**Background**
Fabrication shops that weld frames, tanks and vehicle parts need an arc welding robot arm that covers large workpieces from one standing place. Hoses and cables hanging off an arm catch on clamps and wear out, and each stop costs a shift. Our maker is a machine builder. Assembly is by hand at benches, and costly hard tooling for large structural parts won't pay back.

**Goals**
- Carry 8 kg at 2,032 mm, measured from the base's upright axis to the wrist centre. The load's centre lies up to 150 mm beyond that.
- Swing at least 300° about the base, and roll the torch at least 400° each way without winding up its supply.
- Main joints at 180°/s or faster; torch roll at 600°/s or faster.
- Return to a taught point within 0.1 mm.
- Weld at 350 A with 1.2 mm wire and shielding gas.

**Constraints**
- 1,500 a year. Works cost below €10,000, without cabinet, power source and feeder.
- At most 220 kg with feeder and torch.
- The feet stand on a 450 × 450 mm plinth, held by M16 floor bolts.
- The arm carries a bought wire feeder: 6.1 kg, case 278 × 220 × 156 mm. Its torch cable is 44 mm across and must not hang where it can snag on the work.
- The existing cabinet supplies six axes: 200 V three-phase for servo motors, 90 V DC for brakes, 5 V for encoders.
- IP54, in spatter, grinding dust and fume.
- ISO 10218-1. The arm holds its pose when power fails. The three main joints have mechanical end stops that withstand full drive torque.

**Design reasoning**

## What reach and cable demand

With the arm stretched out level, the 8 kg acts 2.13 m from the shoulder if its centre lies 175 mm past the wrist, a little beyond the brief: 8 × 9.81 × 2.13 = 167 Nm. The arm's own weight asks for far more. I estimate 920 Nm in all at the shoulder, with torch and feeder. Mass far out on the arm is therefore what costs torque.

The other driver is the 44 mm torch cable. To stay clear of the work it has to run inside the forearm and wrist, so both roll joints need open centres, and the joint between them an open side.

## Where cable, motors and feeder go

| Choice | Taken | Rejected, and why |
|---|---|---|
| Torch cable | Through forearm and wrist; liner and flange have 57 mm bores | Outside the arm: it hangs where it snags |
| Wrist motors | In the forearm, just behind the wrist | Behind the elbow: two drives would have to pass the J4 spindle between its 90 mm bore and the 60 mm cable liner, 15 mm a side, for two tubes and their bearings |
| Wrist head | Hung from one side | A fork: its second cheek stands where the cable bends in |
| J1 motor | Lying across the base's front | On the axis: its 126 mm body fills the cable passage |
| Feeder | Behind the elbow, in line with J4 | On the turret: a longer wire path that also bends at J2 and J3 |
| Cable twist | Endless swivel in the torch holder | A fixed end: J4 and J6 put 190 + 450 = 640° into about 1.4 m, over 450°/m |

The two wrist motors weigh 1.28 kg each and add about 20 Nm at J3. The feeder gives most of it back: 6.1 × 9.81 × 0.279 = 17 Nm.

## Six drives against their loads

J2 and J3 carry the weight, so they get bought cycloidal reducers with their own output bearings. J1 and J4 to J6 need open centres or flat packaging. A spur pair and a hypoid set do that; J6 adds a mitre pair. Hollow precision reducers would also suit J1 and J4, but would strain the cost aim.

| Axis | Motor × ratio × efficiency | Rated | Static need |
|---|---|---|---|
| J1 | 8 Nm × 122.5 × 0.75 | 640 Nm, limited for the pinion bearings | none; acceleration only |
| J2 | 8 × 153 × 0.8 | 975 Nm | about 920 Nm |
| J3 | 3.6 × 121 × 0.8 | 345 Nm | about 275 Nm |
| J4 | 0.8 × 70 × 0.7 | 39 Nm | about 21 Nm |
| J5 | 0.8 × 60 × 0.6 | 28 Nm | 13.7 Nm load + about 7 Nm torch |
| J6 | 0.8 × 39 × 0.6 | 19 Nm, limited to 12, and 20 peak, for its small teeth | nearly none; the load's centre lies on its axis |

J2 has a peak of 2,440 Nm, which leaves about 1,500 Nm for acceleration. Full joint speeds need 4,200 to 5,400 rpm at the motors. Each motor has a spring-closed brake to hold the pose without power; J2's needs at least 920 / 153 = 6 Nm, which its maker has yet to confirm.

Crossed roller bearings carry J1, J4, J5 and J6, because one thin ring takes thrust, side load and tilting and leaves the centre open. Graded shims, 0.2 to 0.8 mm, set each hypoid mesh, so the castings need no impossible depth tolerances.

## Stiff links without dies

The lower arm is a hollow ductile-iron casting with 7 mm walls. Just below the elbow's hub its section is about 112 × 51 mm. Even the whole J2 peak there gives 2,440 Nm / 55 cm³ = 44 MPa as a plain box, and a little more with round corners. Stiffness governs, which favours iron. Further out, mass governs: the forearm tube is aluminium, 126 mm across with 5 mm walls, and sees 870 Nm / 55 cm³ = 16 MPa at J3's peak.

At 1,500 a year, sand patterns pay back and dies for parts this size don't. The cost aim settles that. Sand casting asks for draft, cores with openings and stock on every working face.

| Pieces | Material | Process |
|---|---|---|
| Base | Cast iron | Sand-cast, milled |
| Turret, lower arm | Ductile iron | Sand-cast, milled |
| Elbow, forearm, wrist housing and head, gear covers | Aluminium A356 | Sand-cast, milled |
| Shoulder and J3 motor covers | ABS | Injection-moulded |
| Motor guard, connector plate, harness cover | Steel DC01 | Laser-cut; folded where needed |
| Feeder bracket | Steel S235, 8 mm | Laser-cut, folded |
| Spur gears, wrist drive shafts | 16MnCr5 | Turned, hobbed, case-hardened |
| J4 spindle, J5 hub, tool flange | 42CrMo4 | Turned; seal lands hardened and ground |
| Shims | Stainless 301 | Laser-cut |
| Torch holder, nut jacket | Phenolic laminate | Turned |
| Coupling, nut, cone, tip holder | Brass C360 | Turned |
| Torch neck | Copper | Bent tube |

Motors, reducers, hypoid and mitre sets, bearings, seals, feeder and cable swivel are bought.

## Stops that bend before the castings break

At J1's peak torque the stop sees 1,600 / 0.143 = 11.2 kN. Its 28 mm steel post, loaded 61 mm above its block, reaches 317 MPa at the root, just over normalised C45's yield of 305 MPa; it sees 683 Nm there and folds at 305 × 28³ / 6 = 1,116 Nm. The J2 pin sees 2,440 / 0.125 = 19.5 kN at about 36 mm from its root, or 703 Nm. Its skin yields a little there, but a 26 mm pin of S355 folds only at 345 × 26³ / 6 = 1,010 Nm. The 22 mm J3 pin sees 870 / 0.093 × 0.038 = 355 Nm and folds at 612 Nm. In a full-speed run-on, post and pins bend, absorb the energy and are replaced.

## Current and gas through a turning torch

A brass cone on the neck is drawn into the cable coupling by a nut, so neck and cable part without tools on the cable side. Phenolic pieces overlap round the live joint, and a silicone sleeve covers the neck. The neck has 176 mm² of copper, or 2 A/mm² at 350 A. The brass tip holder is tighter, at 76 mm² and 4.6 A/mm².

## Wires across the joints

Motor and encoder wires rise through J1's 104 mm bore in a loose 600 mm coil; 170° of swing is 283°/m. They loop round J2, run up the lower arm under a cover and loop to the elbow. The forearm has its own harness, joined to the main one by plugs at the elbow, so either harness can be changed alone. Rubber bungs close the base's wiring room.

## Building and servicing it

The base comes first: J1 pinion, motor plate, spur gears, spindle and bearing. Turret, J2 reducer, lower arm and the elbow with its J4 drive follow. Forearm and wrist are built on a bench and bolted to the J4 spindle. Harnesses, covers, feeder and torch come last. The torch cable's swivel is tightened with a hex key through the coupling's front, before the neck closes it. Encoder batteries sit behind a lid on the base's side.

## Check against the brief

| Target | Verdict |
|---|---|
| 8 kg at 2,032 mm | By estimate 920 of 975 Nm at J2; to be tested, as the weights are estimates and the margin is thin |
| Base swing 300° | Met: 340° |
| Torch roll 400° each way | Met: 450°; swivel drag to be tested |
| 180°/s and 600°/s | Roll met: 600°/s takes 3,940 of 4,180 rated rpm. Main joints not shown: 180°/s takes 4,590 rpm at J2, and 2.5 kW at 8 Nm is 2,980; the motors' torque curves must settle it |
| Return within 0.1 mm | Missed when J1 reverses: 0.14 mm from its spur pair alone. Approached from one side: to be tested |
| 350 A, 1.2 mm wire, gas | Heating of the tip holder and gas flow to be tested |
| 220 kg | Met by estimate: about 191 kg |
| 450 mm plinth, M16 bolts | Met: feet 399 × 343 mm, four bolts |
| Feeder carried, cable clear of the work | Met: from the elbow on, the cable runs within the arm and lies open only at the bend into the wrist. The feeder's 50 mm supply pack hangs free to the floor and still needs a guide |
| Cabinet supplies | Voltages met for motors, brakes and encoders. Open: the tool socket's 24 V isn't on the cabinet's list, and J1 and J2 draw 24 A at peak; the buyer must be asked about both |
| IP54 | To be tested |
| Pose held, end stops | Stops: met by calculation, with slight yield in the skin of the J1 post and the J2 pin. Brakes on all axes; their hold is to be tested |
| ISO 10218-1 | Not shown: needs a risk assessment and tests of the safety functions |
| €10,000 | Not costed, which must come before release; sand castings and hypoid sets serve it |

Weak spots:
- J2 has only about 6 per cent static margin. The sum must be redone with weighed parts; if it fails, J2 needs a stronger motor and reducer.
- J1's spur pair has 0.15 mm of backlash. That is 0.15 / 105 / 21 × 2,032 = 0.14 mm at full reach when the drive reverses, and each 0.01 mm in the hypoid mesh adds over 0.2 mm. This stays open: the gears need their backlash taken up, or the buyer must agree to approach precise points from one side.
- With J1 between −85° and 65°, the controller bars the last 18° of J2's forward travel, because the gear dome or the J1 stop stands under the arm. J2's hard stop lies past that, so a safety-rated limit or an earlier stop is still needed.
- With the torch cable fitted, J5 is held to about 140° each way.

design.py (build123d, millimetres) builds the pieces and their assembly, and ends with product, the parts list, where each made piece names the folder of its shop programs. Its other words: bodies: what moves as one, the first standing still; joins: how the copies of a body hold; joints: a tree, each at 0 in the pose drawn; stops: copies that meet at the end of a range; couples: gears, screws, belts and cables; cables: drawn only; order: each copy with the way it comes from, and how far; show: about six seconds of the product at work; stands: false if it is held, hung or bolted down; mounted: what a wall, door or bench holds; yearly: how many are made in a year; spec: the ratings, loads, sizes and flows of such a product; drives: what moves each axis; tools: tool points with their payload; harnesses: wires and cables with their ends, holds and runs, cut to length; tolerances: datums, sizes and fits that matter, by piece. Part 1 of 5:

FILE: design.py
"""Six-axis hollow-wrist arc welding robot, 8 kg at 2,032 mm, with wire feeder and torch. The arm points to -x."""

import math
from bisect import bisect
from collections import namedtuple
from functools import cache
from itertools import accumulate

from build123d import *


# ---------------------------------------------------------------- Axes and pose
SHOULDER_X, SHOULDER_Z = -75, 450
ARM_LENGTH, ELBOW_RISE, FOREARM_LENGTH, FLANGE_REACH = 840, 195, 1100, 75
ARM_LEAN, FOREARM_LIFT, WRIST_DROP = 16, 1, 23
WRIST_PASSAGE = 57

# ---------------------------------------------------------------- Shop practice
DRAFT = 1.5
PLAY = 0.03  # on the diameter, off each pilot
WIDE_PLAY = 0.1  # more, on wide pilots that no boring head finishes
H7 = 0.02  # the middle of the grade on the wide bearing seats, which are gauged on the mill
TIGHT = 0.05  # interference, on the diameter
LEAD = 0.5  # lead-in chamfer
EDGE_BREAK = 0.25  # on cut edges that a hand meets
DOWEL_SLIP = 0.02  # gear plates and wrist slide on to their dowels
DOWEL_POSITION = 0.025  # the zone of a dowel hole that is reamed in one set-up with the seat it locates
LAND_STOCK = 0.08  # a side: every oil seal runs on a hardened land, plunge-ground, and a cone leads the land into the lip
BACKLASH = 0.05  # of the module, on each gear
NIP = 0.15  # a crossed roller's rings stand so far out of their seats, so that the screws clamp them
SHIM = 0.5  # the middle of a set from 0.2 to 0.8 in steps of 0.02, picked at assembly for mounting distance, backlash and nip
PLUG, PLUG_PITCH = 8, 1  # DIN 906 M8 x 1
PITCH = {3: 0.5, 4: 0.7, 5: 0.8, 6: 1, 8: 1.25, 10: 1.5, 12: 1.75, 16: 2}
CLEARANCE = {3: 3.4, 4: 4.5, 5: 5.5, 6: 6.6, 8: 9, 10: 11}
COUNTERBORE = {3: 6, 4: 8, 5: 10, 6: 11, 8: 14, 10: 17}
CAP_HEAD = {3: (5.5, 2.5), 4: (7, 3), 5: (8.5, 4), 6: (10, 5), 8: (13, 6), 10: (16, 8)}  # ISO 4762, class 12.9: head, key
BUTTON_HEAD = {3: (5.7, 2), 4: (7.6, 2.5), 5: (9.5, 3), 6: (10.5, 4)}  # ISO 7380: head, key
WASHER = {6: (12, 1.6, 6.4), 8: (16, 1.6, 8.4)}  # ISO 7089: outside, thickness, hole
SPRING_PIN = {4: (0.8, 0.6, 0.7), 8: (1.5, 1, 1.6)}  # ISO 8752: wall, slit as fitted, length of the chamfer
LOCK_NUT = {4: (7, 3.2, 5), 5: (8, 4.7, 6.2), 6: (10, 5.2, 7)}  # ISO 10511: across flats, metal, height
END_PLATE = {3: (12, 2.5), 4: (16, 3), 6: (24, 3), 10: (34, 8)}  # by screw: outside, thickness
KEY = {8: (2, 0.8, 2), 9: (3, 1.2, 3), 12: (4, 1.5, 4), 14: (5, 2, 5), 19: (6, 2.5, 6), 25: (8, 3, 7)}  # DIN 6885 by shaft: width, height above it, height
KEY_START, WHEEL_KEY = 2, {8: 10, 12: 16, 25: 22}  # lengths by shaft

# ---------------------------------------------------------------- Bought drives
Motor = namedtuple("Motor", "flange corner plate pilot pilot_h circle bolt body diagonal stator brake encoder cap shaft reach end_screw")
SHAFT_SHOULDER = 7
LARGE = Motor(130, 165, 12, 110, 5, 145, 8, 126, 128, 115, 34, 23, 76, 19, 36, 6)
ROUND_SOCKETS, SOCKET_BOX = [(-7, 16, 26), (-31, 9, 16)], (80, 26)  # its angled IP67 sockets, M23 and M12: place across, rise and size; their mouths behind the flange, and their length
MEDIUM = Motor(90, 114, 9, 80, 3, 100, 6, 82, 86, 104, 28, 22, 50, 14, 35, 5)
SMALL = Motor(60, 80, 9, 50, 3, 70, 5, 58, 70, 56, 26, 18, 36, 9, 25, 3)
Reducer = namedtuple("Reducer", "flange flange_h pilot pilot_h body output length circle bolt out_circle out_bolt spigot input lobes")
J2_REDUCER = Reducer(208, 28, 172, 8, 174, 146, 62, 192, 8, 112, 10, 50, 30, 39)
J3_REDUCER = Reducer(159, 21, 132, 8, 134, 110, 57, 146, 6, 82, 8, 36, 22, 29)
J2_RATIO, J3_RATIO, OUTPUT_BOLTS = 153, 121, 12
Bearing = namedtuple("Bearing", "bore outside width")
B31305, B7201, B7001 = Bearing(25, 62, 18.25), Bearing(12, 32, 10), Bearing(12, 28, 8)  # in matched sets, back to back, for the thrust of the hypoid pinions
CONE_WIDTH, CUP_WIDTH, CUP_SPACER, CUP_SHOULDER = 17, 13, 5.5, 59  # ISO 355 7FB; the set's two spacers are ground for its preload
CUP_SPAN, CONE_SPAN = 2 * CUP_WIDTH + CUP_SPACER, 2 * B31305.width + CUP_SPACER
B6802, B6902 = Bearing(15, 24, 5), Bearing(15, 28, 7)
J1_BEARING, J4_BEARING, J5_BEARING, J6_BEARING = Bearing(115, 240, 28), Bearing(110, 145, 15), Bearing(60, 76, 8), Bearing(80, 96, 8)
J1_SEAL, TUBE_SEAL, J4_SEAL, J4_REAR_SEAL = Bearing(160, 185, 10), Bearing(112, 130, 8), Bearing(120, 136, 8), Bearing(95, 110, 7)
J5_SEAL, J6_SEAL, J6_REAR_SEAL = Bearing(64, 74, 5), Bearing(84, 94, 5), Bearing(62, 68, 3)
INPUT_SEAL, SHAFT_COLLAR = Bearing(15, 25, 5), Bearing(14, 30, 8)
Hypoid = namedtuple("Hypoid", "ratio offset inner outer head tooth teeth")  # radii of the toothed band and of the pinion's head
J1_HYPOID, J4_HYPOID = Hypoid(21, 45, 70, 96, 15, 5, 63), Hypoid(28, 40, 58, 75, 11, 4, 56)
J5_HYPOID, J6_HYPOID = Hypoid(55, 19, 36, 46, 8, 2.5, 55), Hypoid(36, 19, 23, 31, 5, 2, 36)
MITRE_MODULE, MITRE_TEETH, MITRE_INNER, MITRE_BACKLASH = 2, 42, 0.89, 0.02

# ---------------------------------------------------------------- Spur gears
Gear = namedtuple("Gear", "module teeth face bore hub hub_h")
J1_PINION, J1_WHEEL = Gear(1.5, 24, 16, 19, 30, 13), Gear(1.5, 140, 14, 25, 40, 12)
J4_PINION, J4_WHEEL = Gear(1, 48, 10, 9, 18, 8), Gear(1, 120, 10, 12, 21, 10.5)
WRIST_PINION, WRIST_WHEEL = Gear(1, 21, 8, 0, INPUT_SEAL.bore, 7), Gear(1, 23, 8, 8, 16, 8.5)  # the pinions are cut on the drive shafts, so that no oil gets round their seals
WHEEL_STUD = (6, 10)  # on the wrist's hypoid pinions: its nut clamps the bearings and takes the thrust, 3.1 kN at most
CROSS_SPLINE = Gear(0.75, 18, 10, 0, 0, 0)  # on the stem of the driving mitre gear


def centres(a, b):
    return a.module * (a.teeth + b.teeth) / 2


def polar(radius, angle, about=(0, 0)):
    return about[0] + radius * math.cos(math.radians(angle)), about[1] + radius * math.sin(math.radians(angle))


def circle_of(d, count, start=0, about=(0, 0)):
    return [polar(d / 2, start + k * 360 / count, about) for k in range(count)]


def corners(u0, u1, v0, v1, r):
    """A rounded rectangle as the circles at its corners."""
    return [(u0 + r, v0 + r, r), (u1 - r, v0 + r, r), (u1 - r, v1 - r, r), (u0 + r, v1 - r, r)]


def square(at, side, r):
    return corners(at[0] - side / 2, at[0] + side / 2, at[1] - side / 2, at[1] + side / 2, r)


# ---------------------------------------------------------------- Base and J1
FOOT, FOOT_H, FOOT_PITCH, FOOT_HOLE, FOOT_SPOT, FOOT_SEAT, FOOT_INNER = 343, 22, 296, 18, 36, 16, 100  # four M16 floor bolts
FOOT_TOE = 56  # both feet run on forward, so that bolt and socket pass the J1 drive
FOOT_FRONT = -FOOT / 2 - FOOT_TOE
FOOT_BOLTS = [(x, side * FOOT_PITCH / 2) for x in (-FOOT_PITCH / 2 - FOOT_TOE, FOOT_PITCH / 2) for side in (-1, 1)]
SLING_EYES, SLING_SPOT, SLING_SEAT = [(x, side * y) for x, y in ((-211, 114), (94, 142)) for side in (-1, 1)], 26, 19  # for four DIN 580 M10 eyes that lift the robot
FOOT_PIN, FOOT_PINS = 8, [(x, y) for x in (-115, 115) for y in (-158, 158)]  # for locating pins
FOOT_MOUTHS = [(FOOT_SPOT, FOOT_BOLTS), (SLING_SPOT, SLING_EYES), (FOOT_PIN, FOOT_PINS)]
FOOT_RELIEF = (-180, 200, -FOOT_INNER, FOOT_INNER, -10, 3)
BASE_WALL, BASE_FRONT, BASE_REAR, BASE_HALF, BASE_DECK, BASE_TOP = 8, -52, 190, 115, 178, 272
DRUM_R, DRUM_BOTTOM, COLLAR_R, GEAR_ROOM_R, GEAR_FLOOR = 110, 161, 126, 99, 172
J1_SEAT = 266
J1_TOP = J1_SEAT + J1_BEARING.width
J1_OUTER_CIRCLE, J1_INNER_CIRCLE, J1_RING_CIRCLE = 217, 139, 176
J1_RING_TOP, J1_GEAR_BACK, J1_GEAR_PILOT, J1_SPIGOT = 310, 226, 126, 3
J1_SHAFT = (-J1_HYPOID.offset, 190)  # x, z
J1_MESH = 232  # from the wheel to the motor
J1_MOTOR = polar(centres(J1_PINION, J1_WHEEL), J1_MESH, J1_SHAFT)
J1_PLATE_Y, J1_PLATE_T = 128, 12
J1_CUP_RECESS, J1_SEAT_R = 4, 38
J1_CUPS_Y = J1_PLATE_Y + J1_CUP_RECESS - SHIM - CUP_SPAN / 2
J1_CUP_SEAT, J1_WHEEL_Y = CUP_SPAN + 2 * SHIM - J1_CUP_RECESS, J1_CUPS_Y + CONE_SPAN / 2
J1_PLATE_BOLTS, J1_PLATE_DOWELS = [(-78, 225), (-15, 228), (-90, 185), (-5, 165), (30, 225), (-30, 120), (36, 130)], [(25, 190), (2, 120)]
DOME_SCREWS = [*(polar(116.5, J1_MESH + a, J1_SHAFT) for a in (42, 100, 155, -155, -100, -42)), polar(36, J1_MESH, J1_MOTOR)]
DOME_ROUND, DOME_NOSE = (*J1_SHAFT, 120), (*J1_MOTOR, 44)
DOME_RIM = [DOME_ROUND, *(circle for screw in DOME_SCREWS[1:5] for circle in ((*screw, 6), DOME_ROUND)), DOME_NOSE]  # it swells round the screws
DOME_SEAT, DOME_SKIRT, DOME_H, DOME_PLUG_H, DOME_FILLER = 10, 29, 62, 42, (-20, 275)
DOME_BORE = (216, 25)  # milled round the wheel, which leaves 4.5 between the oil and the screws' notches wherever the core lies
REAR_WINDOW = corners(-88, 88, 26, 150, 12)  # y, z
PLATE_SCREWS = [(y, z) for y in (-100, 100) for z in (34, 90, 146)]
PLATE_T, THIN_T = 3, 2
BATTERY, BATTERY_WINDOW, CELL_PITCH, CELL = (100, 88), 64, 28, (26, 50)  # IEC R14 cells
BATTERY_SCREWS = [(BATTERY[0] + side * 38, BATTERY[1]) for side in (-1, 1)]
GUARD_TOP, GUARD_BOTTOM, GUARD_NOSE, GUARD_LEAN, GUARD_END, GUARD_TAIL = 198, 28, -192, 2, 105, 46
GUARD_SCREWS = [(32, 125), (32, 45), (-30, 45)]
# The J1 stop is met a degree past the range. Its soft post stands the motor's peak torque (11 kN); in a run-on at full speed (860 J) it bends over by 28 at 31 kN, and is replaced
STOP_X, STOP_Z, STOP_BLOCK, STOP_POST, STOP_PEG, STOP_SLEEVE, STOP_BOLTS = -143, 232, (30, 112, 26), (28, 52), (17, 18), 21, (-45, -25, 25, 45)
STOP_LEDGE, STOP_BACK, LEDGE_HALF = corners(STOP_X - 17, -60, 202, STOP_Z + 3, 5), corners(1 - COLLAR_R, -60, 210, J1_SEAT, 5), 72  # the ledge runs out into the drum's flanks, and its back into the collar
BASE_PORT, BUNG_T, BUNG_TIGHT = 84, 12, 0.6  # rubber bungs shut the wiring room round the harness, toward the J1 motor and in the cable tube
J1_GREASE_Z, J1_GREASE_HOLE, J1_VENT = J1_SEAT + J1_BEARING.width / 2, 3.1, (0, -100.5)  # grease goes in through the bearing, fills the room under the seal and leaves by the vent plug
TRAY_Z, TRAY_FRONT, TRAY_SIDES = 30, 36, (-62, 62)
BOARD, BOARD_AT, BOARD_HOLES, STANDOFF = (44, 116), (154, 0), [(x, y) for x in (-16, 16) for y in (-53, 53)], 8
POWER_SOCKET, SIGNAL_SOCKET, EARTH_STUD, AIR_INLET = (-28, 112), (55, 120), (-72, 62), (20, 72)  # y, z
EARTH_SCREW = (160, 64)  # x, z on the right wall, for the cell's earth lead
POWER_WINDOW, POWER_HOLES = (86, 35), [(u, v) for u in (-51.5, 51.5) for v in (-16, 16)]  # size 16B bulkhead housing
SIGNAL_WINDOW, SIGNAL_HOLES = 20, circle_of(28, 4, 45)  # M23 flange socket

# ---------------------------------------------------------------- Turret and J2
TURRET_UNDER, TURRET_DECK = 313, 332
TURRET_PLAN = [(-55, -40, 52), (55, -35, 56), (62, 38, 48), (0, 0, 90), (-78, 52, 28)]
LUG_REACH, LUG_HALF = 171, 12
CHEEK_FRONT, CHEEK_REAR, CHEEK_TOP, CHEEK_ROOT = -177, 52, 553, (25.5, 60)
J2_MOTOR_Y, J2_SEAT_Y = 32, 54
J2_MOTOR_FACE, J2_SEAT_FACE = corners(-141.5, 100, 374, 585, 25), 212  # the motor's face, and the diameter of the reducer's
J2_REAR_LUG, J2_LUG_TOP = corners(34, 62, 48, 77.5, 7), 422  # the arm's stop pin meets the two lugs half a degree past the range
J2_FRONT_LUG, J2_LUG_Y = [(-154.5, 334, 3), (-80, 333, 3), (-40, 333, 3), (-44, 351, 3), (-131.9, 360, 3)], (30, 78)
# A cradle under the J2 motor and a wall ahead of it box the cheek in; behind the cable bore it has a heel. All lie under the shoulder cover
CRADLE = [(-96, 320), (-78, 320), (-79, 369), (-146, 369), (-149, 500), (-160, 500), (-163, 356), (-96, 333)]  # x, z
CRADLE_SLOPE = [(-57, 320), (40, 320), (40, 500), (20, 500), (-55, 385)]  # y, z
CHEEK_HEEL, HEEL_TOP, ROOT_FILLET = [(44, 31, 7), (64.5, 37, 7), (58, 71, 8), (39, 71, 8), (30, 40, 6)], 378, 4
EYEBOLT_X, EYEBOLT_Z, EYEBOLT_SHANK = -111, 548, 13  # DIN 580 M8, for lifting the turret alone
HOOD = [(-157, 370, 26), (10, 392, 48), (-2, 498, 60), (-93, 469, 89)]  # x, z, radius
HOOD_RIM, HOOD_END, HOOD_ROUND, HOOD_BLEND, HOOD_EAR, COVER_WALL = 47, -150, 26, 20, 18, 3
HOOD_SCREW_Y, HOOD_SCREW_Z, HOOD_LAND = 40, (384, 440), [(-27, 0, 10), (0, 0, 10)]
TUBE_BORE, TUBE_HEAD, TUBE_BOTTOM, TUBE_LEAD, TUBE_LAND = 104.3, 114, 157, (2.7, 7.5), 25  # 114.3 x 5 tube
TURRET_HUB, J1_SLEEVE_LENGTH = 154, TURRET_UNDER - J1_TOP - 0.5
BORE_TOP, BORE_ROUND = 357, 10
LOOP_CLAMP, LOOP_SPLAY = (66, 165), 45  # the clamp points outward, so that the J2 loop bows away from the hub and stays above the dome
BUNGS = {"Base bung": (BASE_PORT, (-29, 12), 9), "Tube bung": (TUBE_BORE, (0, 0), 19)}  # the hole it shuts; the place and size of the hole for the harness

# ---------------------------------------------------------------- Lower arm: along it, rearward from and to, y from and to, fullness
ARM_PARTING = 104
ARM_ROWS = [(25, -84, 84, 87, 132, 5), (110, -68, 72, 84, 134, 5), (200, -54, 76, 75, 134, 5), (330, -37, 90, 70, 133, 5), (470, -25, 99, 69, 131, 5),
            (600, -21, 98, 69, 128, 5), (700, -25, 90, 70, 125, 5), (770, -38, 74, 72, 123, 5), (830, -54, 58, 74, 121, 5)]
ARM_WALL, GATE_FLAT = 7, 97.5
TOOLING_HOLE, TOOLING_HOLES = 6.5, [*circle_of(164, 2), *circle_of(128, 2, about=(0, ARM_LENGTH))]  # they drain the hubs too
LOWER_HUB, UPPER_HUB = (100, 84, 137), (79, 68, 125)  # radius, y from and to
ARM_PAD_Y, HARNESS_X, ARM_CLAMPS = 138, 30, (200, 670)
DUCT_SPAN, DUCT_HALF, DUCT_H, DUCT_FOOT = (290, 630), 15, 28, 17
DUCT_SCREWS = [(HARNESS_X + side * (DUCT_HALF + 11), s) for side in (-1, 1) for s in (DUCT_SPAN[0] + 20, DUCT_SPAN[1] - 20)]
ARM_BOSSES, ARM_BOSS_Y = [((48, 215), (55, 270)), ((72, 590), (70, 645))], 66  # tapped for a dress pack
ARM_BADGE = (68.5, 42, 325)  # a low round pad: y, rearward, along
CORE_WINDOWS = (380, 540)
# The J2 and J3 stops are soft steel pins, seated deep in the arm and free in a slot. They stand the motors' peak torque (20 and 9 kN) unbent; in a run-on at full speed
# (790 and 294 J) they bend over by 32 and 20 degrees, at 50 and 27 kN
StopPin = namedtuple("StopPin", "axis at d shank tip root end slot")  # the joint and the pin along the arm; diameters; y of the tip, the root and the shank's end; the slot's length
J2_PIN, J3_PIN = StopPin(0, (14, 124), 26, 32, 62, 106, 137, 62), StopPin(ARM_LENGTH, polar(93, -61, (0, ARM_LENGTH)), 22, 28, 46.5, 90, 120, 44)
PIN_FLOOR, PIN_CONE = 4, 2

# ---------------------------------------------------------------- Elbow, J3 and J4, about the J3 axis
J3_MOTOR_Y, J3_SEAT_Y, ELBOW_LEFT, ELBOW_RIGHT = -6, 45, -92, 58
ELBOW_FRONT, ELBOW_REAR, ELBOW_R, ELBOW_WALL, ELBOW_BACK = -194, -32, 126, 7, 22
ELBOW_CHEEK, ELBOW_WEB = [(0, 0, 81), (32, 83, 16), (-72, 87, 12), (-78, -10, 20)], corners(-90, -30, 60, 125, 5)
ELBOW_BOX = [(-84, -28, 14), (-82, 112, 12), (-180, 112, 12), (-180, 84, 12)]
ELBOW_POCKET = [(-97, 2, 9), (-88, 44, 9), (-88, 97, 9), (-170, 97, 9), (-170, 84, 9)]
J3_CABLE_HOLE, WRIST_CABLE_HOLE = (-48.5, 45.5), (-30, 85)  # one opens inside the J3 motor cover, and the other has a bush
LUG_FACE = -18.5
ELBOW_LUG = corners(-50, LUG_FACE, 78, 98, 3)  # the J3 stop pin meets it folded back, and the nose of the box folded down
SLOPE, SLOPE_AT, SLOPE_PAD, SLOPE_WINDOW = 49, (-147, 14), (146, 76), corners(-48, 48, -20, 20, 9)
SLOPE_SCREWS = [(u, v) for u in (-57, 57) for v in (-20, 20)]
J4_SHAFT = (-100, ELBOW_RISE - J4_HYPOID.offset)
J4_MESH = 262
J4_RECESS, J4_PASSAGE = 5, 26  # the pinion's bearings reach so far into the gear plate
J4_PAIR_SEAT, J4_WHEEL_Y = 2 * (B7201.width + SHIM) - J4_RECESS, ELBOW_LEFT - J4_RECESS + SHIM
J4_MOTOR = polar(centres(J4_PINION, J4_WHEEL), J4_MESH, J4_SHAFT)
GEAR_COVER = [(-137, 35, 7), (-84, 35, 7), (-36, 110, 7), (-36, 200, 7), (-50, 229, 7), (-98, 233, 7), (-149, 213, 7), (-177, 134, 7), (-171, 80, 7)]
GEAR_COVER_SCREWS = [(-174, 130), (-165, 80), (-68, 64), (-41, 110), (-51, 224), (-147, 210)]
GEAR_PLATE_T, GEAR_COVER_SKIRT, GEAR_COVER_H, GEAR_COVER_PEAK = 8, 26, 52, (-72, 125)
GEAR_PLATE_DOWELS = [(-160, 160), (-45, 160)]
GEAR_COVER_DRAIN = (28.4, -110, 13)  # under the motor's pinion
ELBOW_FACETS = [(-86, 108), (40, 108), (58, 121), (135, 126), (135, 335), (-34, 335), (-86, 240)]  # y, z
J4_FILLER_AT = (-135, 0.55)  # x, and the share of the way up the sloping facet
ELBOW_SPARE_HOLE = (-181.8, -62, 105)  # tapped for a dress pack
MOTOR_COVER, MOTOR_COVER_LENGTH, MOTOR_COVER_EARS = [(-32, -33, 18), (45, -33, 18), (45, 39, 18), (-44, 39, 18)], 182, [(0, -60), (-26, 65)]
J4_RING_D, J4_RING_T, J4_RING_CIRCLE, J4_SPINDLE_BORE, J4_CIRCLE, J4_PILOT = 166, 10, 155, 90, 100, 116
J4_BEARING_X, J4_GEAR_BACK, J4_WEB, J4_GEAR_PILOT, J4_GEAR_GAP = -192, -150, 12, 4, 0.5  # the gap lets the ring gear clamp the bearing
CAP_PILOT, CAP_D, CAP_T, CAP_CIRCLE, CAP_BUSH = 156, 180, 4, 170, (0, -39.5)
CAP_COLLAR, SLEEVE_SEAT, CAP_DRAIN = (106, 20), 8, (0, -70)
SLEEVE_TIGHT = 0.1  # the cap is warmed to take the steel sleeve, and still grips it when the elbow runs hot
LINER_D, LINER_END, CLIP_WIDTH = 60, -750, 8
LINER_BORES, LINER_FUNNEL = (LINER_D + 1.2, LINER_D + 1.6, LINER_D + 2.5), 6  # in cap, tube and forearm: the extruded nylon may be 0.5 over size, and grows 0.6 when damp and warm
HARNESS_INLET, HARNESS_TAB_Z, ELBOW_CLAMP = (-160, 88), 116, (-108, 132)
HARNESS_PLATE_SCREWS = [(-185, 96), (-84, -28), (-145, 112)]
FEEDER_X, FEEDER_Y, FEEDER_Z = (140, 418), (-160, 60), (152, 308)
FEEDER_BOLTS = [(x, y) for x in (190, 370) for y in (-115, -40)]
BRACKET_T, BUSH_H = 5, 6
SHELF_T, BRACKET_BOLT, BRACKET_BOLTS = 8, 10, [(x, 86) for x in (-4, 15, 34)]  # the feeder bracket's plate and its screws in the elbow
BRACKET_FRONT, BRACKET_NECK = -17, (59, 100)  # its neck runs back over the J3 motor cover: z from and to
SHELF_Z, GROMMET_HOLE = FEEDER_Z[0] - BUSH_H, 27

# ---------------------------------------------------------------- Forearm, about the J4 axis above J3
TUBE_D, TUBE_WALL, TUBE_REAR, TUBE_FRONT, TUBE_FLANGE = 126, 5, -205, -600, 14
SPINDLE_LENGTH = J4_GEAR_BACK + J4_GEAR_PILOT - J4_GEAR_GAP - TUBE_REAR + 3
TUBE_CIRCLE, TUBE_PILOT, WIRE_HOLE, WIRE_HOLE_Y = 79, 116, 18, 47
FOREARM_END, BULGE_HALF, BULGE_WALL_Y, BULGE_RIM_Y, BULGE_TOP_Y, BULGE_REAR = -950, 57, 31, 88, 107, -622
SCOOP = [(-795, -70), (-843, -2), (-930, BULGE_WALL_Y)]
FOREARM_BOSS_X = -638
MOTOR_ROOM, MOTOR_FLOOR = (-920, -632, -50, 50), 36
WRIST_MOTOR_Y, WRIST_MOTOR_X, MOUNT_T = 67, {"J5": -760, "J6": -892}, 14
WRIST_SHAFT_Y = WRIST_MOTOR_Y + centres(WRIST_PINION, WRIST_WHEEL)
WRIST_SHAFT_Z = {"J5": J5_HYPOID.offset, "J6": -J6_HYPOID.offset}
SPUR_SEAT, SPUR_FLOOR, SPUR_ROOM = -927, -932.5, corners(51, 103, -42, 42, 13)
SHAFT_PASSAGE, NUT_POCKET = 21, (14, 9)
SPUR_PLUG = (-940, -32)
MOUNT_SPOT, MOUNT_SPOT_DEPTH = 11, 1.5  # spot faces under the screws of the motor mounts
LID_SEAT, LID_SCREWS = 15.5, [(x, side * 53.5) for x in range(-890, -640, 80) for side in (-1, 1)]
WRIST_BOLTS, WRIST_DOWELS = [(y, side * z) for y, z in ((40, 18), (54, 46), (97, 48)) for side in (-1, 1)], [(76, -49.5), (76, 49.5)]

# ---------------------------------------------------------------- Wrist, about its centre
WRIST_NECK = FOREARM_LENGTH + FOREARM_END
WRIST_INNER_Y, WRIST_OUTER_Y, WRIST_FLANGE_T, WRIST_ROOM, WRIST_COVER_CIRCLE = 62, 103, 13, 96, 105
PINION_SEAT_X, PINION_PASSAGE, J6_PINION_NECK = 63, 20, 15
PINION_SPAN = WRIST_NECK - PINION_SEAT_X - 2 * SHIM
RETAINER_SCREWS = [(-7, 0), (7, 0), (-10, 36), (-10, -36)]
HEAD_R, HEAD_REAR, HEAD_FRONT, HEAD_HUB_R, HEAD_FACE_Y, HEAD_ROOM, HEAD_PASSAGE = 57, 29, 60, 54, 50, 90, 63
HEAD_FLOOR, HUB_FLOOR, J5_HUB_T, J5_HUB_CIRCLE, J5_RING_CIRCLE, J5_GEAR_CIRCLE, J5_GEAR_PILOT, J5_WEB = 33.5, 35.5, 5, 99, 84, 48, 34, 3.5
J6_RING_T, J6_RING_CIRCLE, MITRE_CIRCLE = 9, 105, 71
HEAD_PLUG_X, HEAD_PLUG_RISE = -43, 40
HEAD_LUG, HEAD_LUG_TOP = corners(-57, -37, -7, 7, 3), 66  # for the zero mark of J6
TOOL_PILOT, TOOL_CIRCLE = 80, 68  # eight M4 and a dowel round the passage

# ---------------------------------------------------------------- Torch, from the flange face
MOUNT_D, MOUNT_END, MOUNT_FLOOR = 106, 61, 10
COLLAR_D, COLLAR_END, COLLAR_BORE, COLLAR_CIRCLE = 100, 121, 58, 88
HOLDER_STEP, HOLDER_END, HOLDER_CIRCLE = 170, 226, 69
SLIT_FLOOR, COLLAR_SLITS = 45, [[(x, MOUNT_END + 16, 1.25), (x, COLLAR_END - 22, 1.25)] for x in (-16, 16)]
FLUTES, FLUTE_D, FLUTE_CIRCLE, FLUTE_LENGTH = 24, 6, 62.4, 30
HOLDER_SIDE, HOLDER_SIDE_SCREWS = 117, [(41, 157), (29, 186)]  # angle; radius and height
# Coupling, cone, nut and neck carry the welding current; holder, jacket and sleeve overlap round them, and the bright ferrule is dead metal on the sleeve
JACKET_D, JACKET_START, JACKET_END, FERRULE_D, FERRULE_END = 38, 222, 248, 27, 276
COUPLING_START, COUPLING_FLANGE, COUPLING_END, COUPLING_CIRCLE = 170, 10, 238, 36.5
NUT_D, NUT_THREAD, NUT_START, NUT_END = 32, 28, 224, 244
CONE_SEAT, CONE_NOSE, CONE_START, CONE_END, CONE_GROOVE = [(8.5, 208), (11, 220)], 14.2, 200, 241, (11, 202.5, 205.15)  # the nut draws the neck's cone into its seat: 750 mm2 of contact
NECK_D, NECK_WALL, NECK_START, NECK_KNEE, NECK_BEND, NECK_R, NECK_TAIL = 18, 4, 221, 317, 45, 70, 66
NOZZLE_D, NOZZLE_LENGTH, NOZZLE_BACK, TIP_SEAT, STICK_OUT = 26, 88, 9, 52, 15
HOLDER_STUD, HOLDER_COLLAR, INSULATOR_END = 18, 3, 25  # M12 into the neck, M16 into the nozzle's insulator
JACKET_FLATS, TIP_FLATS = (36, 12), (10, 10)  # across flats, and their length
NECK_PIN, NECK_PIN_Z, NECK_SLEEVE = 4, 235, 1  # the pin clocks the neck in a slot of the coupling

# ---------------------------------------------------------------- Swivel on the torch cable, from the coupling's rear face backward
SWIVEL_STUD, SWIVEL_SHOULDER, SWIVEL_STEM = (12, 12), (24, 6), (17, 48)  # diameter, and how far each reaches; the shoulder passes between the coupling's screws
SWIVEL_BORE, SWIVEL_KEY = 5.5, (6, 8)  # for gas and liner; the stud's socket for an ISO 2936 key, across flats and deep
SWIVEL_RACES, SWIVEL_RACE = (10, 40), 1.5  # its two ball races, with the contact bands between them and the gas seal behind
FITTING_START, FITTING_BODY, FITTING_BARREL, FITTING_LENGTH = 7, (32, 52), 18, 77  # the body turns on the stem, and the barrel is crimped on the cable
SWIVEL_JACKET_D = 38


# ---------------------------------------------------------------- Work planes and features
def on_x(x, y=0, z=0, way=1):
    return Plane((x, y, z), x_dir=(0, 1, 0), z_dir=(way, 0, 0))


def on_y(y, x=0, z=0, way=1):
    return Plane((x, y, z), x_dir=(1, 0, 0), z_dir=(0, way, 0))


def on_z(z, x=0, y=0, way=1):
    return Plane((x, y, z), x_dir=(1, 0, 0), z_dir=(0, 0, way))


def side_view(y):
    """Sketches on it are drawn in x and z, and are extruded toward -y."""
    return on_y(y, way=-1)


CUT, KEEP = Mode.SUBTRACT, Mode.INTERSECT


def polygon(points, plane=Plane.XY):
    return plane * Face(Wire.make_polygon([(*p, 0) for p in points]))


def hull(circles, plane=Plane.XY, grow=0):
    """The face inside a band drawn anticlockwise round circles (u, v, radius)."""
    circles = [(u, v, r + grow) for u, v, r in circles]
    ahead = circles[1:] + circles[:1]
    normals = [math.degrees(math.atan2(b[1] - a[1], b[0] - a[0]) - math.acos((a[2] - b[2]) / math.dist(a[:2], b[:2]))) for a, b in zip(circles, ahead)]
    edges = []
    for k, (a, b) in enumerate(zip(circles, ahead)):
        start, sweep = normals[k - 1], (normals[k] - normals[k - 1]) % 360
        edges.append(Edge.make_three_point_arc(*(polar(a[2], start + sweep * f, a) for f in (0, 0.5, 1))))
        edges.append(Edge.make_line(polar(a[2], normals[k], a), polar(b[2], normals[k], b)))
    return plane * Face(Wire(edges))


def pad(circles, plane, height, taper=0, grow=0, mode=Mode.ADD):
    """Extrudes a hull off its plane; a taper narrows it on the way."""
    if height < 0:
        plane, circles = Plane(plane.origin, plane.x_dir, -plane.z_dir), [(u, -v, r) for u, v, r in circles[::-1]]
    extrude(hull(circles, plane, grow), abs(height), taper=taper, mode=mode)


def prism(points, plane, height, mode=Mode.ADD):
    extrude(polygon(points, plane), height, dir=plane.z_dir, mode=mode)


def turned(profile, plane=Plane.XY, mode=Mode.ADD):
    """Revolves (radius, height) points about the plane's normal."""
    revolve(plane * polygon(profile, Plane.XZ), Axis(plane.origin, plane.z_dir), mode=mode)


def rod(d, z0, z1, plane=Plane.XY, mode=Mode.ADD, bore=0):
    turned([(bore / 2, z0), (d / 2, z0), (d / 2, z1), (bore / 2, z1)], plane, mode)


def boss(d, height, plane, taper=3, mode=Mode.ADD):
    """A drafted boss whose top, of diameter d, lies on the plane."""
    turned([(0, 0), (d / 2, 0), (d / 2 + height * math.tan(math.radians(taper)), -height), (0, -height)], plane, mode)


def seat(d, depth, plane):
    """A bore under the plane, with a lead-in."""
    turned([(0, 0), (d / 2 + LEAD, 0), (d / 2, -LEAD), (d / 2, -depth), (0, -depth)], plane, CUT)


def block(x0, x1, y0, y1, z0, z1, mode=Mode.ADD):
    prism([(x0, y0), (x1, y0), (x1, y1), (x0, y1)], on_z(z0), z1 - z0, mode)


def creases(part, where, hollow, flattest):
    """The hollow or the proud edges whose middles lie where asked. flattest: the cosine between their faces, at most."""
    sides, found = {}, []
    for side in part.faces():
        for line in side.edges():
            sides.setdefault(line, []).append(side)
    for line, pair in sides.items():
        if len(pair) == 2 and where(middle := line @ 0.5):
            a, b = (side.normal_at(middle) for side in pair)
            if a.dot(b) < flattest and part.solid().is_inside(middle + (a - b).normalized() * 0.2) == hollow:
                found.append(line)
    return found


def blend(part, radius, where=lambda point: True):
    """Fillets the hollow edges of a casting."""
    fillet(creases(part, where, True, 0.95), radius)


def break_edges(part, where=lambda point: True):
    """Breaks the square edges of a piece that is too long for the tumbler."""
    chamfer(creases(part, where, False, 0.35), EDGE_BREAK)


def lies_on(point, *planes):
    return any(plane.contains(point, 0.001) for plane in planes)


def stepped(start, *steps, inside=False, lead=LEAD):
    """One side of a turned piece from (diameter, up to height) steps, with a lead-in on each free edge."""
    way, points, z0 = -1 if inside else 1, [], start
    for k, (d, z1) in enumerate(steps):
        first = k == 0 or way * (d - steps[k - 1][0]) > 3 * lead
        last = k == len(steps) - 1 or way * (d - steps[k + 1][0]) > 3 * lead
        points += [(d / 2 - way * lead, z0), (d / 2, z0 + lead)] if first else [(d / 2, z0)]
        points += [(d / 2, z1 - lead), (d / 2 - way * lead, z1)] if last else [(d / 2, z1)]
        z0 = z1
    return points


def bored(start, *steps, lead=LEAD):
    return stepped(start, *steps, inside=True, lead=lead)


def coned(profile, d, z, lead):
    """A side with a cone in place of the lead-in at height z on its diameter d. lead: the cone's depth and its length, negative if it runs down from z."""
    k = min(range(len(profile) - 1), key=lambda i: math.dist(profile[i], (d / 2, z)) + math.dist(profile[i + 1], (d / 2, z)))
    return [*profile[:k], *sorted([(d / 2 - lead[0], z), (d / 2, z + lead[1])], key=lambda p: p[1]), *profile[k + 2:]]


def section_of(outside, inside=None):
    return outside + (inside[::-1] if inside else [(0, outside[-1][1]), (0, outside[0][1])])


def key_outline(shaft, z0, z1):
    r = KEY[shaft][0] / 2
    return [(0, z0 + r, r), (0, z1 - r, r)]


def key(shaft, z0, z1, mode=Mode.ADD):
    """A parallel key on the +x side of a shaft along z, or its seat."""
    _, proud, height = KEY[shaft]
    pad(key_outline(shaft, z0, z1), on_x(shaft / 2 + proud - height), height, mode=mode)


def keyway_reach(shaft):
    return shaft / 2 + KEY[shaft][1] + 0.2


def keyway(shaft, z0, z1):
    block(0, keyway_reach(shaft), -KEY[shaft][0] / 2, KEY[shaft][0] / 2, z0, z1, CUT)


def flank(module, teeth, backlash):
    """Radius and half angle (degrees) of an involute tooth: at the root, and at three places up its flank."""
    pitch, pressure = module * teeth / 2, math.radians(20)
    base, root, tip = pitch * math.cos(pressure), pitch - 1.25 * module, pitch + module
    involute = lambda a: math.tan(a) - a
    half = lambda r: math.degrees((math.pi * module / 2 - backlash) / (2 * pitch) + involute(pressure) - involute(math.acos(min(base / r, 1))))
    low = max(base, root)
    return [(r, half(r)) for r in (root, low, (low + tip) / 2, tip)]


def gear_face(gear, plane):
    shape, step, edges = flank(gear.module, gear.teeth, BACKLASH * gear.module), 360 / gear.teeth, []
    for k in range(gear.teeth):
        up, down = [polar(r, k * step - a) for r, a in shape], [polar(r, k * step + a) for r, a in shape]
        edges += [Edge.make_three_point_arc(*up[1:]), Edge.make_line(up[3], down[3]), Edge.make_three_point_arc(*down[:0:-1])]
        edges += [Edge.make_line(side[0], side[1]) for side in (up, down) if shape[1][0] > shape[0][0]]
        edges.append(Edge.make_line(down[0], polar(shape[0][0], (k + 1) * step - shape[0][1])))
    return plane * Face(Wire(edges))


def arm_section(s, x0, x1, y0, y1, fullness):
    """A full, rounded section of the lower arm that leans in by twice the draft on both sides of the parting."""
    middle, half, edges = (x0 + x1) / 2, (x1 - x0) / 2, []
    for high in (y1 - ARM_PARTING, y0 - ARM_PARTING):
        lean, turns = math.tan(math.radians(2 * DRAFT)) * abs(high), [k * math.pi / 400 for k in range(401)]
        rise = [abs(math.sin(t)) ** (2 / fullness) if 0 < k < 400 else 0 for k, t in enumerate(turns)]
        fine = [Vector(middle + (half - lean * r) * math.copysign(abs(math.cos(t)) ** (2 / fullness), math.cos(t)), ARM_PARTING + high * r, s) for t, r in zip(turns, rise)]
        run = [0, *accumulate((b - a).length for a, b in zip(fine, fine[1:]))]
        spots = [(bisect(run, at := run[-1] * k / 12) - 1, at) for k in range(1, 12)]
        points = [fine[0], *(fine[i] + (fine[i + 1] - fine[i]) * ((at - run[i]) / (run[i + 1] - run[i])) for i, at in spots), fine[-1]]
        ways = [Vector(-lean, way * high, 0).normalized() * (run[-1] / 12) for way in (1, -1)]
        edges.append(Edge.make_spline(points, ways, parameters=list(range(13)), scale=False))
    return Wire(edges)


def even(rows, count=24):
    """Rows at even steps, on curves through the given ones that never overshoot them."""
    rates = [[(v - u) / (b[0] - a[0]) for u, v in zip(a, b)] for a, b in zip(rows, rows[1:])]
    slopes = [rates[0], *([2 * p * q / (p + q) if p * q > 0 else 0 for p, q in zip(a, b)] for a, b in zip(rates, rates[1:])), rates[-1]]
    for i in range(count):
        s = rows[0][0] + (rows[-1][0] - rows[0][0]) * i / (count - 1)
        k = min(bisect([row[0] for row in rows], s), len(rows) - 1) - 1
        h = rows[k + 1][0] - rows[k][0]
        t = (s - rows[k][0]) / h
        yield [(1 + 2 * t) * (1 - t) ** 2 * a + t * (1 - t) ** 2 * h * p + t * t * (3 - 2 * t) * b + t * t * (t - 1) * h * q for a, b, p, q in zip(rows[k], rows[k + 1], slopes[k], slopes[k + 1])]


@cache
def arm_loft(wall=0):
    return Solid.make_loft([arm_section(s, x0 + wall, x1 - wall, y0 + wall, y1 - wall, n) for s, x0, x1, y0, y1, n in list(even(ARM_ROWS))[bool(wall):24 - bool(wall)]])


# ---------------------------------------------------------------- Layout: where each copy lies, and what it moves with
ARM = Pos(SHOULDER_X, 0, SHOULDER_Z) * Rot(0, ARM_LEAN, 0)
ELBOW = ARM * Pos(0, 0, ARM_LENGTH) * Rot(0, FOREARM_LIFT - ARM_LEAN, 0)
FOREARM = ELBOW * Pos(0, 0, ELBOW_RISE)
WRIST = FOREARM * Pos(-FOREARM_LENGTH, 0, 0)
HEAD = WRIST * Rot(0, -WRIST_DROP, 0)
J6 = HEAD * Plane((0, 0, 0), (0, 0, -1), (-1, 0, 0)).location
TORCH = J6 * Pos(0, 0, FLANGE_REACH)
NOZZLE = TORCH * Pos(0, 0, NECK_KNEE) * Rot(0, NECK_BEND, 0) * Pos(0, 0, NECK_TAIL)
FLOOR = Location()
SLOPE_PLANE = Plane((SLOPE_AT[0], 0, SLOPE_AT[1]), (polar(1, SLOPE)[0], 0, -polar(1, SLOPE)[1]), (-polar(1, SLOPE)[1], 0, -polar(1, SLOPE)[0]))
FACET = Vector(0, *ELBOW_FACETS[-2]) - Vector(0, *ELBOW_FACETS[-1])
J4_FILLER = Plane(Vector(J4_FILLER_AT[0], *ELBOW_FACETS[-1]) + FACET * J4_FILLER_AT[1], (1, 0, 0), Vector(1, 0, 0).cross(FACET))
OVER = Rot(180, 0, 0)

Hole = namedtuple("Hole", "kind size at depth drilled sunk pitch")  # kind: clear, tap, ream or drill; at: the mouth, z outward
AT, BODY, HOLES = {}, {}, {}


def up(z):
    return Pos(0, 0, z)


def place(piece, body, at):
    copy = f"{piece}-{len(places(piece)) + 1}"
    AT[copy], BODY[copy] = at, body
    return copy


def places(piece):
    return [at for copy, at in AT.items() if copy.rpartition("-")[0] == piece]


def spot(frame, plane):
    return frame * plane.location


def spots(at, points):
    return [at * Pos(*p) for p in points]


def radial_spots(at, d, count, start):
    return [at * Rot(0, 0, start + k * 360 / count) * Pos(d / 2, 0) for k in range(count)]


def side_spots(frame, y, points, way):
    return [spot(frame, on_y(y, *p, way)) for p in points]


def note_hole(copy, kind, size, at, depth, drilled=0, sunk=0, pitch=0):
    piece, _, number = copy.rpartition("-")
    if number == "1":
        HOLES.setdefault(piece, []).append(Hole(kind, size, AT[copy].inverse() * at, depth, drilled or depth, sunk, pitch))

def note_tap(copy, size, at, engaged, wall=0, drilled=0, pitch=0):
    pitch = pitch or PITCH[size]
    depth = math.ceil(2 * (wall + 2 * pitch if wall else engaged + 1.5 * pitch)) / 2
    note_hole(copy, "tap", size, at, depth, drilled or depth + math.ceil(3 * pitch + 0.2) / 2, pitch=pitch)


def screws(size, length, seats, through, into, sunk=0, wall=0, head="Cap"):
    """Screws through (copy, thickness) layers into a copy, each with its holes. wall: the tap goes right through so much."""
    for at in seats:
        grip = 0
        for copy, thickness in through:
            note_hole(copy, "clear", size, at * up(-grip), thickness, sunk=0 if grip else sunk)
            grip += thickness
        note_tap(into, size, at * up(-grip), length - grip, wall)
    return [place(f"{head} screw M{size}x{length}", BODY[into], at) for at in seats]


def bolts(size, length, seats, through, head="Cap"):
    """Screws through sheet too thin to tap, and their self-locking nuts."""
    body, grip = BODY[through[0][0]], 0
    for copy, thickness in through:
        for at in seats:
            note_hole(copy, "clear", size, at * up(-grip), thickness)
        grip += thickness
    return [place(f"{head} screw M{size}x{length}", body, at) for at in seats], [place(f"Nut M{size}", body, at * up(-grip) * OVER) for at in seats]


def dowels(d, length, seats, into, deep, through, slip=0):
    """Dowels that go deep into a copy and stand in the (copy, thickness) layers above it, which are reamed wider by slip."""
    for at in seats:
        note_hole(into, "ream", d, at, deep + 1, deep + 2)
        height = 0
        for copy, thickness in through:
            note_hole(copy, "ream", d + slip, at * up(height) * OVER, thickness + 1, thickness + 2)
            height += thickness
    return [place(f"Dowel {d}x{length}", BODY[into], at * up(-deep)) for at in seats]


def gear_pins(d, length, seats, flange, thickness, shim, into, gap=0):
    """Spring pins that carry a ring gear's torque across its shim. They are pressed in flush once the gear is screwed down on its pilot, and give to the scatter of their H12 holes, so that all bear."""
    grip = thickness + SHIM + gap
    for at in seats:
        note_hole(flange, "drill", d, at, thickness, thickness + 1)
        note_hole(shim, "clear", d, at * up(-thickness), SHIM)
        note_hole(into, "drill", d, at * up(-grip), length - grip, length - grip + 1)
    return [place(f"Spring pin {d}x{length}", BODY[into], at * up(-length)) for at in seats]


def plugs(seats, into, drilled, wall=0):
    for at in seats:
        note_tap(into, PLUG, at, 9, wall, drilled, PLUG_PITCH)
    return [place("Oil plug", BODY[into], at) for at in seats]


def bearing(name, fixed, turning, at):
    return [place(f"{name} outer ring", fixed, at), place(f"{name} inner ring", turning, at)]


def seal(piece, body, at, size):
    """A shaft seal that fills its seat from at along z, with its open side and lip toward the oil behind at."""
    return place(piece, body, at * up(size.width) * OVER)


def motor(size, body, axis, at, turn=None):
    return [*(place(f"{size} motor {part}", body, at) for part in ("stator", "brake", "encoder")), place(f"{size} motor rotor", f"{axis} rotor", turn or at)]


def end_screw(size, length, at, shaft):
    """An end plate and a screw that draw a gear against its shaft's shoulder; the shaft ends 0.5 short."""
    thick = END_PLATE[size][1]
    return [place(f"End plate M{size}", BODY[shaft], at), *screws(size, length, [at * up(thick)], [("", thick + 0.5)], shaft)]


def wheel_key(gear, shaft):
    width, _, height = KEY[gear.bore]
    return place(f"Key {width}x{height}x{WHEEL_KEY[gear.bore]}", BODY[shaft], AT[shaft] * up(KEY_START))


def aimed(frame, origin, axis, toward, turn=0):
    return spot(frame, Plane(origin, toward, axis)) * Rot(0, 0, turn)


def reducer(axis, size, fixed, moving, at, output):
    return [place(f"{axis} reducer case", fixed, at), place(f"{axis} reducer carrier", moving, output),
            *(place(f"{axis} reducer disc", moving, output * up(size.length / 2 + side * 5) * Rot(0, 0, 90 + side * 90)) for side in (-1, 1))]


CLAMP_BORE = {"Large": 20, "Small": 17, "Branch": 10}
CLAMP_FOOT, CLAMP_WIDTH, BUSH_D, BUSH_LENGTH, BUSH_BORE = 3, 16, 15, 11, 11


def bulkhead(piece, plate, at):
    """A fitting through a plate, and its lock nut behind."""
    note_hole(plate, "clear", 10, at, PLATE_T)
    return [place(piece, BODY[plate], at), place("Lock nut", BODY[plate], at * up(-PLATE_T) * OVER)]


def clamp(size, at, into, length=8, wall=0, over=()):
    """A lined P-clamp that stands on z = 0 with its bore along x, and its screw."""
    copy = place(f"{size} harness clamp", BODY[into], at)
    return [copy, *screws(5, length, [at * Pos(0, CLAMP_BORE[size] / 2 + 10, CLAMP_FOOT)], [(copy, CLAMP_FOOT), *over], into, wall=wall)]


# J1: motor, spur pair, hypoid set, spindle, crossed roller bearing
base = place("Base", "base", FLOOR)
turret = place("Turret", "turret", FLOOR)
tube_seal = place("Cable tube seal", "base", up(GEAR_FLOOR - TUBE_SEAL.width))
j1_bearing = bearing("J1 bearing", "base", "turret", up(J1_SEAT))
j1_spindle = place("J1 spindle", "turret", up(J1_GEAR_BACK))
j1_ring_shim = place("J1 ring shim", "turret", up(J1_GEAR_BACK - SHIM))
j1_ring_gear = place("J1 ring gear", "turret", AT[j1_ring_shim] * OVER)
j1_gear_bolts = screws(6, 16, spots(up(J1_GEAR_BACK + 8), circle_of(J1_RING_CIRCLE, 12)), [(j1_spindle, 8), (j1_ring_shim, SHIM)], j1_ring_gear)
j1_gear_pins = gear_pins(8, 16, radial_spots(up(J1_GEAR_BACK + 8), J1_RING_CIRCLE, 4, 15), j1_spindle, 8, j1_ring_shim, j1_ring_gear)
j1_seal_ring = place("J1 seal ring", "base", up(J1_TOP))
j1_seal = seal("J1 oil seal", "base", up(J1_RING_TOP - 1 - J1_SEAL.width), J1_SEAL)
j1_sleeve = place("J1 seal sleeve", "turret", up(TURRET_UNDER) * OVER)
j1_nipple = place("Grease nipple", "base", spot(FLOOR, on_x(COLLAR_R, z=J1_GREASE_Z)))
note_tap(j1_seal_ring, 6, AT[j1_nipple], 5.5, COLLAR_R - J1_BEARING.outside / 2)
j1_vent = plugs([Pos(*J1_VENT, J1_RING_TOP)], j1_seal_ring, 17)
j1_outer_bolts = screws(8, 50, spots(up(J1_TOP + 7), circle_of(J1_OUTER_CIRCLE, 12, 15)), [(j1_seal_ring, 7), (j1_bearing[0], J1_BEARING.width)], base, sunk=9)
j1_holes = circle_of(J1_INNER_CIRCLE, 12, 15)
j1_dowels = dowels(8, 50, spots(up(J1_SEAT), j1_holes[1:5:3]), j1_spindle, 11, [("", J1_BEARING.width), (turret, 11)])
for at in spots(up(J1_TOP), j1_holes[1:5:3]):  # the dowels only clock turret to spindle, and pass two of the bearing's bolt holes freely
    note_hole(j1_bearing[1], "clear", 8, at, J1_BEARING.width)
j1_inner_bolts = screws(8, 80, spots(up(TURRET_DECK), [p for p in j1_holes if p not in j1_holes[1:5:3]]), [(turret, TURRET_DECK - J1_TOP), (j1_bearing[1], J1_BEARING.width)], j1_spindle)
cable_tube = place("Cable tube", "turret", up(TUBE_BOTTOM))
tube_bung = place("Tube bung", "turret", up(TURRET_DECK - 1 - BUNG_T))
base_bung = place("Base bung", "base", spot(FLOOR, on_x(BASE_FRONT + 1, z=J1_MOTOR[1])))
j1_way = Vector(polar(1, J1_MESH)[0], 0, polar(1, J1_MESH)[1])
J1_INPUT = aimed(FLOOR, (J1_SHAFT[0], J1_WHEEL_Y, J1_SHAFT[1]), (0, 1, 0), j1_way)
J1_ROTOR = aimed(FLOOR, (J1_MOTOR[0], J1_PLATE_Y, J1_MOTOR[1]), (0, 1, 0), -j1_way, 180 / J1_PINION.teeth)
J1_STATOR = aimed(FLOOR, J1_ROTOR.position, (0, 1, 0), (1, 0, 0))
j1_shaft = place("J1 hypoid pinion", "J1 shaft", J1_INPUT)
J1_PAIR = J1_INPUT * up(-CONE_SPAN / 2)
j1_shaft_bearings = [bearing("Bearing 31305", "base", "J1 shaft", at) for at in (J1_INPUT * up(-CONE_SPAN), J1_INPUT * OVER)]
j1_spacers = [place("Cone spacer", "J1 shaft", J1_INPUT * up(CONE_WIDTH - CONE_SPAN)), place("Cup spacer", "base", J1_PAIR * up(-CUP_SPACER / 2))]
j1_shims = [place("J1 pinion shim", "base", J1_PAIR * up(z)) for z in (-CUP_SPAN / 2 - SHIM, CUP_SPAN / 2)]  # the first sets the mesh, the second the nip
j1_plate = place("J1 gear plate", "base", spot(FLOOR, side_view(J1_PLATE_Y + J1_PLATE_T)))
j1_plate_dowels = dowels(6, 20, side_spots(FLOOR, J1_PLATE_Y, J1_PLATE_DOWELS, 1), base, 13, [(j1_plate, 7)], DOWEL_SLIP)
j1_plate_bolts = screws(6, 25, side_spots(FLOOR, J1_PLATE_Y + J1_PLATE_T, J1_PLATE_BOLTS, 1), [(j1_plate, J1_PLATE_T)], base)
j1_motor = motor("Large", "base", "J1", J1_STATOR, J1_ROTOR)
j1_washers = [place("Washer M8", "base", at) for at in spots(J1_STATOR * up(-LARGE.plate) * OVER, circle_of(LARGE.circle, 4, 45))]
j1_motor_bolts = screws(8, 25, [AT[washer] * up(WASHER[8][1]) for washer in j1_washers], [("", WASHER[8][1]), (j1_motor[0], LARGE.plate)], j1_plate, wall=J1_PLATE_T)
j1_key = wheel_key(J1_WHEEL, j1_shaft)
j1_wheel = place("J1 wheel", "J1 shaft", J1_INPUT)
j1_wheel_screw = end_screw(10, 25, J1_INPUT * up(J1_WHEEL.hub_h + J1_WHEEL.face), j1_shaft)
j1_pinion = place("J1 pinion", "J1 rotor", J1_ROTOR * up(SHAFT_SHOULDER))
j1_pinion_screw = end_screw(6, 16, J1_ROTOR * up(LARGE.reach), j1_motor[3])
dome = place("Dome", "base", spot(FLOOR, side_view(J1_PLATE_Y + J1_PLATE_T)))
dome_screws = screws(4, 16, side_spots(FLOOR, J1_PLATE_Y + J1_PLATE_T + DOME_SEAT, DOME_SCREWS, 1), [(dome, DOME_SEAT)], j1_plate, wall=J1_PLATE_T)
j1_plugs = [*plugs(side_spots(FLOOR, -DRUM_R, [(0, 225)], -1), base, 17, DRUM_R - GEAR_ROOM_R + 0.5), *plugs(side_spots(FLOOR, J1_PLATE_Y + J1_PLATE_T + DOME_PLUG_H, [J1_MOTOR, DOME_FILLER], 1), dome, 16, 11.5)]
for at in spots(up(SLING_SEAT), SLING_EYES):
    note_tap(base, 10, at, SLING_SEAT, SLING_SEAT)
stop_block = place("Stop block", "base", Pos(STOP_X, 0, STOP_Z))
stop_buffer = place("Stop buffer", "base", Pos(STOP_X, 0, STOP_Z + STOP_BLOCK[2] + STOP_POST[1]))
stop_bolts = screws(10, 45, [Pos(STOP_X, y, STOP_Z + STOP_BLOCK[2]) for y in STOP_BOLTS], [(stop_block, STOP_BLOCK[2])], base)

# Base fittings: motor guard, battery, connector plate, junction board
guard = place("Motor guard", "base", FLOOR)
guard_screws = screws(5, 10, side_spots(FLOOR, -BASE_HALF - THIN_T, GUARD_SCREWS, -1), [(guard, THIN_T)], base, wall=BASE_WALL, head="Button")
earth_screw = screws(5, 8, side_spots(FLOOR, BASE_HALF, [EARTH_SCREW], 1), [], base, wall=BASE_WALL)
BATTERY_FACE = spot(FLOOR, on_y(-BASE_HALF, *BATTERY, -1))
battery_box = place("Battery box", "base", BATTERY_FACE)
cells = [place("Cell", "base", at) for at in spots(BATTERY_FACE * up(2 - CELL[1]), [c[:2] for c in square((0, 0), CELL_PITCH, 0)])]
battery_lid = place("Battery lid", "base", BATTERY_FACE * up(2))
battery_screws = screws(4, 12, side_spots(FLOOR, -BASE_HALF - 2 - PLATE_T, BATTERY_SCREWS, -1), [(battery_lid, PLATE_T), (battery_box, 2)], base, wall=BASE_WALL, head="Button")
PANEL = spot(FLOOR, on_x(BASE_REAR + PLATE_T))
panel = place("Connector plate", "base", PANEL * up(-PLATE_T))
panel_screws = screws(5, 12, spots(PANEL, PLATE_SCREWS), [(panel, PLATE_T)], base)
power_socket = place("Power socket", "base", PANEL * Pos(*POWER_SOCKET))
signal_socket = place("Signal socket", "base", PANEL * Pos(*SIGNAL_SOCKET))
power_screws, power_nuts = bolts(4, 12, spots(AT[power_socket] * up(4), POWER_HOLES), [(power_socket, 4), (panel, PLATE_T)])
signal_screws = screws(3, 6, spots(AT[signal_socket] * up(3), SIGNAL_HOLES), [(signal_socket, 3)], panel, wall=PLATE_T)
earth_stud = place("Earth stud", "base", PANEL * Pos(*EARTH_STUD))
EARTH_SEAT = AT[earth_stud] * up(-PLATE_T - LOCK_NUT[6][1])
earth_nuts = [place("Plain nut M6", "base", AT[earth_stud] * up(-PLATE_T) * OVER), place("Nut M6", "base", EARTH_SEAT * up(-1) * OVER)]  # the ring terminal lies between them
air_inlet = bulkhead("Air union", panel, PANEL * Pos(*AIR_INLET))
note_tap(panel, 6, AT[earth_stud], PLATE_T, PLATE_T)
tray = place("Board tray", "base", up(TRAY_Z))
tray_screws, tray_nuts = bolts(4, 12, spots(PANEL, [(y, TRAY_Z + 17) for y in (-40, 0, 40)]), [(panel, PLATE_T), (tray, PLATE_T)])
tray_clamp = place("Large harness clamp", "base", Pos(TRAY_FRONT + 12, 0, TRAY_Z + PLATE_T) * Rot(0, 0, 180))
clamp_screw, clamp_nut = bolts(5, 16, [AT[tray_clamp] * Pos(0, CLAMP_BORE["Large"] / 2 + 10, -PLATE_T) * OVER], [(tray, PLATE_T), (tray_clamp, CLAMP_FOOT)], "Button")
board = place("Junction board", "base", Pos(*BOARD_AT, TRAY_Z + PLATE_T + STANDOFF))
standoffs = [place("Standoff", "base", at) for at in spots(AT[board] * up(-STANDOFF), BOARD_HOLES)]
board_screws = [screws(3, 6, [AT[post] * up(STANDOFF + 1.6)], [("", 1.6)], post)[0] for post in standoffs]
for post in standoffs:
    note_tap(tray, 3, AT[post], PLATE_T, PLATE_T)

# J2 and J3: motor and cycloidal reducer on the axis, both outputs on the lower arm
arm = place("Lower arm", "arm", ARM)
elbow = place("Elbow housing", "elbow", ELBOW)
Shoulder = namedtuple("Shoulder", "reducer o_ring case_bolts arm_bolts motor gear gear_bolt motor_bolts")


def arm_joint(axis, size, housing, frame, hub, hub_y, seat_y, kind, drive, motor_y, lengths):
    at, output = spot(frame, on_y(seat_y)), spot(hub, on_y(seat_y))
    stator = aimed(frame, (0, motor_y, 0), (0, 1, 0), (0, 0, -1))
    parts, unit = reducer(axis, size, BODY[housing], "arm", at, output), motor(kind, BODY[housing], axis, stator)
    gear = place(f"{axis} reducer input gear", f"{axis} rotor", stator)
    sunk, grip = size.out_bolt + 1, size.flange_h - size.bolt - 1
    web = hub_y - sunk - seat_y - size.length
    return Shoulder(parts, place(f"{axis} O-ring", BODY[housing], at * up(-size.pilot_h / 2)),
                    screws(size.bolt, lengths[0], spots(at * up(grip), circle_of(size.circle, 16, 11.25)), [(parts[0], grip)], housing, sunk=size.bolt + 1),
                    screws(size.out_bolt, lengths[1], spots(output * up(size.length + web), circle_of(size.out_circle, OUTPUT_BOLTS)), [(arm, web)], parts[1], sunk=sunk),
                    unit, gear, screws(drive.end_screw, lengths[2], [stator * up(drive.reach + 6)], [(gear, 6.5)], unit[3]),
                    screws(drive.bolt, lengths[3], spots(stator * up(-drive.plate) * OVER, circle_of(drive.circle, 4, 45)), [(unit[0], drive.plate)], housing, wall=lengths[3] - drive.plate))


j2 = arm_joint("J2", J2_REDUCER, turret, Pos(SHOULDER_X, 0, SHOULDER_Z), ARM, LOWER_HUB[2], J2_SEAT_Y, "Large", LARGE, J2_MOTOR_Y, (30, 25, 20, 25))
j3 = arm_joint("J3", J3_REDUCER, elbow, ELBOW, ARM * up(ARM_LENGTH), UPPER_HUB[2], J3_SEAT_Y, "Medium", MEDIUM, J3_MOTOR_Y, (25, 25, 16, 20))
j2_plugs = plugs(side_spots(FLOOR, J2_MOTOR_Y, [(SHOULDER_X, SHOULDER_Z + side * 72) for side in (-1, 1)], -1), turret, 16)  # drain and filler
